**Background**

Metal finishers use hand-held burnishing machines to put a straight, satin grain on stainless steel panels, cooker hoods, lift doors and handrails. They need a replaceable non-woven abrasive drum for these machines, in 60 grit first and in other grits later. We make surface-finishing consumables. We have slitting, pressing, die-cutting, bonding, curing, turning and balancing in house, and use outside moulders, extruders, foundries, sheet-metal shops and printers.

**Goals**

- An even grain across the full width, without stripes.
- Use from new down to 85 mm diameter, with at least 10 mm of soft abrasive still outside anything hard.
- Mounting by hand, either end first, with only the machine's own screw to tighten.
- Size, grit, rated speed and safety signs readable on the drum.
- 100,000 a year, at a factory cost below 7 euros.

**Constraints**

- Diameter 120 mm and width 100 mm, each within 1 mm, to suit the machine's hood.
- Mass at most 0.6 kg, as the machine is held in the hands.
- Spindle: 19 mm diameter through the full width, with one 6 × 6 mm parallel key (DIN 6885), or two opposite ones, along the whole seat. Keys stand 2.5 mm proud, on some machines 3.5 mm.
- The drum is clamped endwise between a shoulder and a screwed washer, each 25 to 28 mm in diameter.
- When clamped, the drum's axis lies within 0.2 mm of the spindle's.
- Rated speed 3,000 rpm, with up to 700 W at the spindle. Nothing may come off at that speed.
- Hand force is usually 20 to 50 N, and 100 N when misused. A snag may bring 10 N·m for a moment, on a single key.
- Used dry or wet, among steel dust.

## Design

**What the machine does to the drum**

At 3,000 rpm (314 rad/s) the rim runs at π × 0.12 × 50 = 18.8 m/s. Full power gives 700 / 314 = 2.2 N·m, or 37 N of drag at the rim. The snag of 10 N·m sizes the drive and, if one flap catches it, the hold on the abrasive too.

**Which way the abrasive lies**

| Layout | At 120 × 100 mm | Verdict |
|---|---|---|
| Web wound into a roll | Has a running direction, because the outer end can peel when reversed | Fails "either end first" |
| Discs stacked along the spindle | Joints run round the drum and stay on one track, so they can draw stripes. Cut on a square pitch, 1 − π(60² − 25²)/120² = 35% is scrap | Loses on grain and cost |
| Flaps set on edge round a core | Joints run along the drum, so every track meets every flap. Rectangles cut without scrap | Chosen |

**How many flaps close the rim**

The web is 10 mm thick. The rim is 377 mm round, so fewer than 38 flaps would leave gaps. I take 40. Each has 9.4 mm at the rim, 94% of its free thickness, and 3.9 mm at the root, 39%. They stay pressed together from root to tip. With 48 flaps the root falls to 33%, which makes a firmer drum and uses 20% more web, so the cost aim settles it at 40.

Each flap is 99.5 × 35 × 10 mm. Its ends sit 0.25 mm behind the core's, so a flap cut slightly long does not stand past them. Packing leaves the flaps slightly askew to the drum's axis; they are drawn at 1 degree.

**How large the core may be**

At 85 mm diameter, 10 mm of soft abrasive must remain, so nothing hard may pass 65 mm. A 60 mm core with 4 mm of resin reaches 68 mm and fails. A 40 mm core squeezes the roots to π × 40 / 40 = 3.1 mm, or 31%, and leaves only 1.3 mm between the walls behind the keyways and a 2.5 mm outer tube. A 50 mm core puts the resin's edge at 58 mm.

**Holding the roots without metal**

End plates with pins would add hard parts beside the work and more pieces to fit. Instead, the roots are pressed through a wet epoxy coat until they stand on the core. The epoxy fills their inner 4 mm.

A flap of 10 g, my upper estimate, pulls outward with 0.010 × 314² × 0.0425 = 42 N; I take 45 N. Over a root of 3.9 × 99.5 mm that is 0.12 MPa. A snag on one worn flap drags at 10 / 0.0425 = 235 N, or 0.6 MPa. If the bond to the core failed completely, the resin ring would carry 40 × 45 / (2π × 4 × 100) = 0.7 MPa in hoop.

Two closed grooves in the core, 1.2 mm deep and 80 mm long, key the ring round and along it. Alone, they would take the snag at 400 / (2 × 1.2 × 80) = 2.1 MPa.

**A spindle seat that leaves the mould finished**

The core could be an aluminium extrusion. At the same section it weighs about 200 g against 95 g in nylon, and each piece must be sawn, deburred and chamfered. Moulded PA6 needs no machining, which serves the cost aim.

A bore drafted from one end, at the usual 0.5 degrees, would open by 1.7 mm over the width and centre badly. I draft it from the middle towards both ends:

- The middle 20 mm is parallel, 19.2 mm in diameter. It centres the drum and takes the keys.
- From there the bore opens at 0.25 degrees to 19.55 mm, then a 0.5 mm chamfer leads the spindle in.
- Four keyways, 6.2 mm wide, mean at most a 45 degree turn to find the key. Their floors lie 13.2 mm from the axis, and the tallest key reaches 13.0 mm.

In the snag, one standard key, less its 0.3 mm edge chamfer, touches 1.9 mm of straight flank. The force is 10 / 0.0107 = 930 N, and the pressure 930 / (1.9 × 20) = 24 MPa. Damp nylon yields at about 45 MPa.

**Pockets instead of solid nylon**

A solid core would add about 80 g and would be slow to cool and prone to sink marks. Four pockets run in from each end to a 2 mm web at mid-length. They leave an inner wall round the seat, an outer tube, and a spoke behind each keyway that carries the torque outward. The tube is 2.5 mm thick at the ends and 3.0 mm beside the web.

**Pieces, materials and processes**

| Piece | Count | Material | Process | What it asks of the shape |
|---|---|---|---|---|
| Core | 1 | PA6 | Injection moulded lying down, with a slide from each end | Even walls, draft from the middle, rounded pockets; the outside stays parallel |
| Adhesive | 1 | Cast epoxy, a thick two-part paste | Metered onto the core, cured in place | A plain, centred cylinder to coat |
| Flap | 40 | Felt: non-woven nylon web with bonded 60 grit grain | Roll slit to 99.5 mm, chopped by a straight knife | A rectangle of one thickness, no holes |
| Label | 1 | PET film, self-adhesive, with print and glue that stand water | Steel-rule die, one stroke | A flat ring |

At 4 million flaps a year, a scrap-free straight cut matters more than any other process choice. Another grit changes only the web and the print.

Web, epoxy and label stock are bought in, and the cores come from a moulder. There are no fasteners; the spindle, keys, washer and screw belong to the machine.

**A label that keeps clear of the clamp**

The label is 60 mm outside and 0.3 mm thick. Its 30 mm hole leaves 1 mm round a 28 mm washer or shoulder, so the clamp bears on nylon whichever end goes on first.

It is cut from waterproof PET film. Card is slightly cheaper, but it soaks in wet use and loses its print, and with it the rated speed and safety signs.

**Order of assembly**

1. Roughen and degrease the core, and stand it on a mandrel in its bore.
2. Coat it with 3 mm of epoxy, about 50 cm³. The paste must not sag on the upright core.
3. Close all 40 flaps inward at once in a radial former, until their roots stand on the core.
4. Hold until the epoxy sets.
5. Dress the rim true to the bore, gauge the bore and spin-test samples.
6. Stick on the label.

**Check against the brief**

| Target | Verdict |
|---|---|
| 120 × 100 mm, within 1 mm | Width met when dry: 100.3 mm over the label. Wet width must be worked out: the 0.7 mm left is about what damp PA6 swells when free. Diameter to be tested: 120 mm as packed, so dressing may take at most 0.5 mm off the radius |
| Spindle, keys and clamp; either end first | Fits as drawn: 0.2 mm of play on the spindle, on key width and above the tallest key, which the moulding tolerance must not use up. Clamping to be tested: a 25 mm washer bears on only about 90 mm² of nylon, which yields at 90 × 45 = 4 kN. The buyer must give the screw's force; if it comes near that, where nylon creeps, the core needs a metal sleeve |
| Axis within 0.2 mm | Not shown: 0.1 mm at the drawn bore, but end faces 0.05 mm out of square across a 25 mm clamp add 0.1 mm at the drum's ends. Squareness and wet bore growth need limits; to be tested on moulded cores |
| 10 mm of soft abrasive left at 85 mm | Met: 12.5 mm outside the label, 13.5 mm outside the resin |
| Even grain down to 85 mm | To be tested: flaps there are squeezed to 67%, so the drum grows firmer as it wears |
| At most 0.6 kg | To be tested by weighing: estimated at about 0.5 kg, and 0.55 kg with 10 g flaps |
| Nothing comes off at 3,000 rpm | To be tested: resin stress is low, but the web's own strength at the root is unknown |
| Snag of 10 N·m; 100 N hand force | To be tested on damp cores: about twofold margin in bearing at the key. Stress at the keyway's 0.25 mm corners and the strength of one flap's root must be worked out. The 100 N puts only 100 / (19 × 20) = 0.3 MPa on the seat |
| Wet or dry use | To be tested, for the swelling named below and for wet steel dust unbalancing the open pockets; if it does, they need covers |
| Readable markings | To be tested: the label gives a band 15 mm wide, but its print is not laid out yet. Its film, print and glue are chosen to stand water, which card does not |
| 100,000 a year | To be tested: 4 million flaps in 2,200 working hours is 30 a minute without a stop, so the line should chop several rolls at once. The epoxy's setting time must fix the number of formers for 45 drums an hour |
| Below 7 euros | Not costed; quotes must settle it before release. Served by scrap-free flaps, 40 rather than 48 of them, an unmachined core and no metal parts |

**Weak spots still open**

- A draft of 0.25 degrees is tight for a moulded bore. It needs polished pins and proof at the first mouldings.
- Wet nylon swells and puts an estimated 5 MPa of tension in the resin ring; to be tested.
- Web thinner than 9.4 mm leaves gaps at the rim, so incoming rolls must be gauged.
- With the screw slack, the drum can tilt by 0.55 / 99 = 0.0056 rad, which moves the rim's ends by 0.3 mm. Only the clamped ends hold it square.

design.py (build123d, millimetres) builds the pieces and their assembly, and ends with product, the parts list, where each made piece names the folder of its shop programs. Its other words: bodies: what moves as one, the first standing still; joins: how the copies of a body hold; order: each copy with the way it comes from, and how far; show: about six seconds of the product at work; stands: false if it is held, hung or bolted down; mounted: what a wall, door or bench holds; spins: how it spins; part_of: the larger machine; in_place: wound, tied or threaded where it sits; yearly: how many are made in a year; spec: the ratings, loads, sizes and flows of such a product.

FILE: design.py
"""Non-woven abrasive flap drum for the keyed spindle of a burnishing machine: 3,000 rpm, 19 m/s."""
from math import radians, tan

from build123d import *

DRUM_D = 120
WIDTH = 100

# Spindle seat, moulded to size: slides onto a 19 shaft with 6 x 6 parallel keys, DIN 6885, with 0.2 of play
BORE_D = 19.2
KEYWAYS = 4
KEYWAY_ANGLE = 45
KEYWAY_W = 6.2
KEYWAY_DEPTH = 3.6  # more than the standard's 2.8, for keys that stand up to 3.5 proud
KEYWAY_R = BORE_D / 2 + KEYWAY_DEPTH
KEYWAY_FILLET = 0.25
KEYWAY_LIP = 1  # radius from flank to bore
LAND = 20  # parallel at mid-length: it centres the core and takes the keys, and the clamped ends hold it square
SEAT_DRAFT = 0.25  # from the land to the mouths, on polished pins
LEAD_IN = 0.5  # chamfer round both mouths

# Core
CORE_D = 50  # parallel, a seat for the flap roots from end to end
WALL = 3  # round the spindle seat
SPOKE = 2.5
POCKET_D = 45  # inside the outer tube
POCKET_FILLET = 1.5
POCKET_DRAFT = 0.6
FLOOR_FILLET = 0.7  # in the pockets
MID_WEB = 2  # between the pockets of the two ends
GROOVES, GROOVE_R, GROOVE_L = 2, 1.2, 80  # behind opposite spokes; they key the adhesive round and along the core

# Adhesive: the flap roots are pressed through the wet coat down to the core, and it fills their open web
POTTED = 4  # depth of root that is set in resin, where flap and adhesive share their room

# Flaps: packing squeezes them to wedges, 3.9 at the root and 9.4 at the rim, pressed together throughout; drawn flat as cut, so they overlap
FLAPS = 40
FLAP_T = 10
ROOT_R = CORE_D / 2
FLAP_H = DRUM_D / 2 - ROOT_R  # dressing the cured drum on its bore, which skims the tips round, is left out
FLAP_L = WIDTH - 0.5  # stays behind the core's clamped ends
LEAN = 1

# Label
LABEL_D = 60
LABEL_HOLE = 30
LABEL_T = 0.3

OUTWARD = (Align.MIN, Align.CENTER)


def seat_section():
    """The bore with its keyways."""
    with BuildSketch() as section:
        Circle(BORE_D / 2)
        with PolarLocations(0, KEYWAYS):
            Rectangle(KEYWAY_R, KEYWAY_W, align=OUTWARD)
        lips, corners = section.vertices().group_by(SortBy.DISTANCE)
        fillet(lips, KEYWAY_LIP)
        fillet(corners, KEYWAY_FILLET)
    return section.sketch


def core_outside():
    """The grooved barrel that the adhesive covers, centred on the origin."""
    with BuildPart() as barrel:
        Cylinder(CORE_D / 2, WIDTH)
        with PolarLocations(CORE_D / 2, GROOVES):
            Cylinder(GROOVE_R, GROOVE_L, mode=Mode.SUBTRACT)
    return barrel.part


def make_core():
    """The barrel with four pockets in each end, which leave a wall round the seat and a spoke behind each keyway."""
    end = Plane.XY.offset(WIDTH / 2)
    flare_l = (WIDTH - LAND) / 2 - LEAD_IN
    flare = flare_l * tan(radians(SEAT_DRAFT))
    with BuildPart() as core:
        add(core_outside())
        extrude(seat_section(), amount=LAND / 2, both=True, mode=Mode.SUBTRACT)
        with BuildSketch(end.offset(-LEAD_IN)):
            offset(seat_section(), flare)
        drafted = extrude(amount=-flare_l, taper=SEAT_DRAFT, mode=Mode.SUBTRACT)
        with BuildSketch(end):
            offset(seat_section(), flare + LEAD_IN)
        mouth = extrude(amount=-LEAD_IN, taper=45, mode=Mode.SUBTRACT)
        with BuildSketch(end) as outline:
            Circle(POCKET_D / 2)
            Circle(BORE_D / 2 + WALL, mode=Mode.SUBTRACT)
            with PolarLocations(0, KEYWAYS):
                Rectangle(KEYWAY_R + WALL, KEYWAY_W + 2 * WALL, align=OUTWARD, mode=Mode.SUBTRACT)
                Rectangle(CORE_D / 2, SPOKE, align=OUTWARD, mode=Mode.SUBTRACT)
            fillet(outline.vertices(), POCKET_FILLET)
        pockets = extrude(amount=-(WIDTH - MID_WEB) / 2, taper=POCKET_DRAFT, mode=Mode.SUBTRACT)
        mirror([drafted, mouth, pockets], about=Plane.XY, mode=Mode.SUBTRACT)
        floors = core.faces().filter_by(Plane.XY).filter_by_position(Axis.Z, -MID_WEB, MID_WEB)
        fillet(floors.edges(), FLOOR_FILLET)
    return core.part


def make_adhesive():
    with BuildPart() as sleeve:
        Cylinder(ROOT_R + POTTED, WIDTH)
        add(core_outside(), mode=Mode.SUBTRACT)
    return sleeve.part


def make_flap():
    """A plain rectangle of web: x from root to tip, z along the drum."""
    with BuildPart() as flap:
        with BuildSketch(Plane.XZ):
            Rectangle(FLAP_H, FLAP_L, align=OUTWARD)
        extrude(amount=FLAP_T / 2, both=True)
    return flap.part


def make_label():
    with BuildPart() as label:
        with BuildSketch():
            Circle(LABEL_D / 2)
            Circle(LABEL_HOLE / 2, mode=Mode.SUBTRACT)
        extrude(amount=LABEL_T)
    return label.part


flap_places = PolarLocations(ROOT_R, FLAPS).locations

if __name__ == "__main__":
    middle = Location((0, 0, WIDTH / 2))
    keyed = middle * Rotation(0, 0, KEYWAY_ANGLE)
    flap = make_flap()
    assembly = Compound(children=[
        keyed * make_core(),  # Core-1
        keyed * make_adhesive(),  # Adhesive-1
        *[middle * place * Rotation(LEAN, 0, 0) * flap for place in flap_places],  # Flap
        Location((0, 0, WIDTH)) * make_label(),  # Label-1
    ])

flaps = [f"Flap-{i + 1}" for i in range(FLAPS)]
product = {
    "name": "Non-woven abrasive flap drum",
    "yearly": 100000,
    "part_of": "burnishing machine",
    "pieces": {
        "Core": {"folder": "core", "material": "PA6", "finish": "black plastic"},
        "Adhesive": {"folder": "adhesive", "material": "cast epoxy", "finish": "#ece6d8 plastic"},
        "Flap": {"folder": "flap", "material": "felt", "finish": "#b9555a felt"},
        "Label": {"folder": "label", "material": "PET", "finish": "#f2e20c plastic"},
    },
    "bodies": {"drum": ["Core-1", "Adhesive-1", *flaps, "Label-1"]},
    "joins": [
        ["Adhesive-1", "Core-1", "glue"],
        *[[name, "Adhesive-1", "glue"] for name in flaps],
        ["Label-1", "Core-1", "glue"],
        ["Label-1", "Adhesive-1", "glue"],
    ],
    "order": [
        {"put": ["Core-1"]},
        # A mandrel in the bore centres the core in a funnel coater, which lays on 3 mm of paste; it cures once the flaps are in
        {"put": ["Adhesive-1"], "in_place": "poured"},
        # A radial former round the same mandrel closes all the flaps at once, until their roots stand on the core
        *[{"put": [name], "from": list(place.x_axis.direction), "travel": FLAP_H + FLAP_T} for name, place in zip(flaps, flap_places)],
        {"put": ["Label-1"], "from": [0, 0, 1], "travel": 20},
    ],
    # Off the machine it stands on either end; in use it is keyed to the machine's spindle and turns with it, not freely
    "stands": False,
    "mounted": ["Core-1"],
    "spins": {"axis": [0, 0, 1], "at": [0, 0, 0]},
    "show": [{"move": {"spin": 1080}, "seconds": 6, "steady": True}],
    "spec": {
        "size": [DRUM_D, DRUM_D, WIDTH],
        "grams": 500,
        "mates": [["Core-1", "keyed hub 19", [0, 0, WIDTH], [0, 0, 1]]],  # four keyways of the standard width, deeper than it asks
        "loads": [
            {"on": "Flap-1", "newtons": 100, "way": [-1, 0, 0], "at": [DRUM_D / 2, 0, WIDTH / 2]},  # a heavy hand
            {"on": "Flap-1", "newtons": 37, "way": [0, 1, 0], "at": [DRUM_D / 2, 0, WIDTH / 2]},  # drag of the cut at 700 W
            {"on": "Flap-1", "newtons": 45, "way": [1, 0, 0]},  # its own pull at 3,000 rpm
            {"on": "Adhesive-1", "newtons": 360, "way": [0, 1, 0], "at": [ROOT_R, 0, WIDTH / 2]},
        ],
    },
}
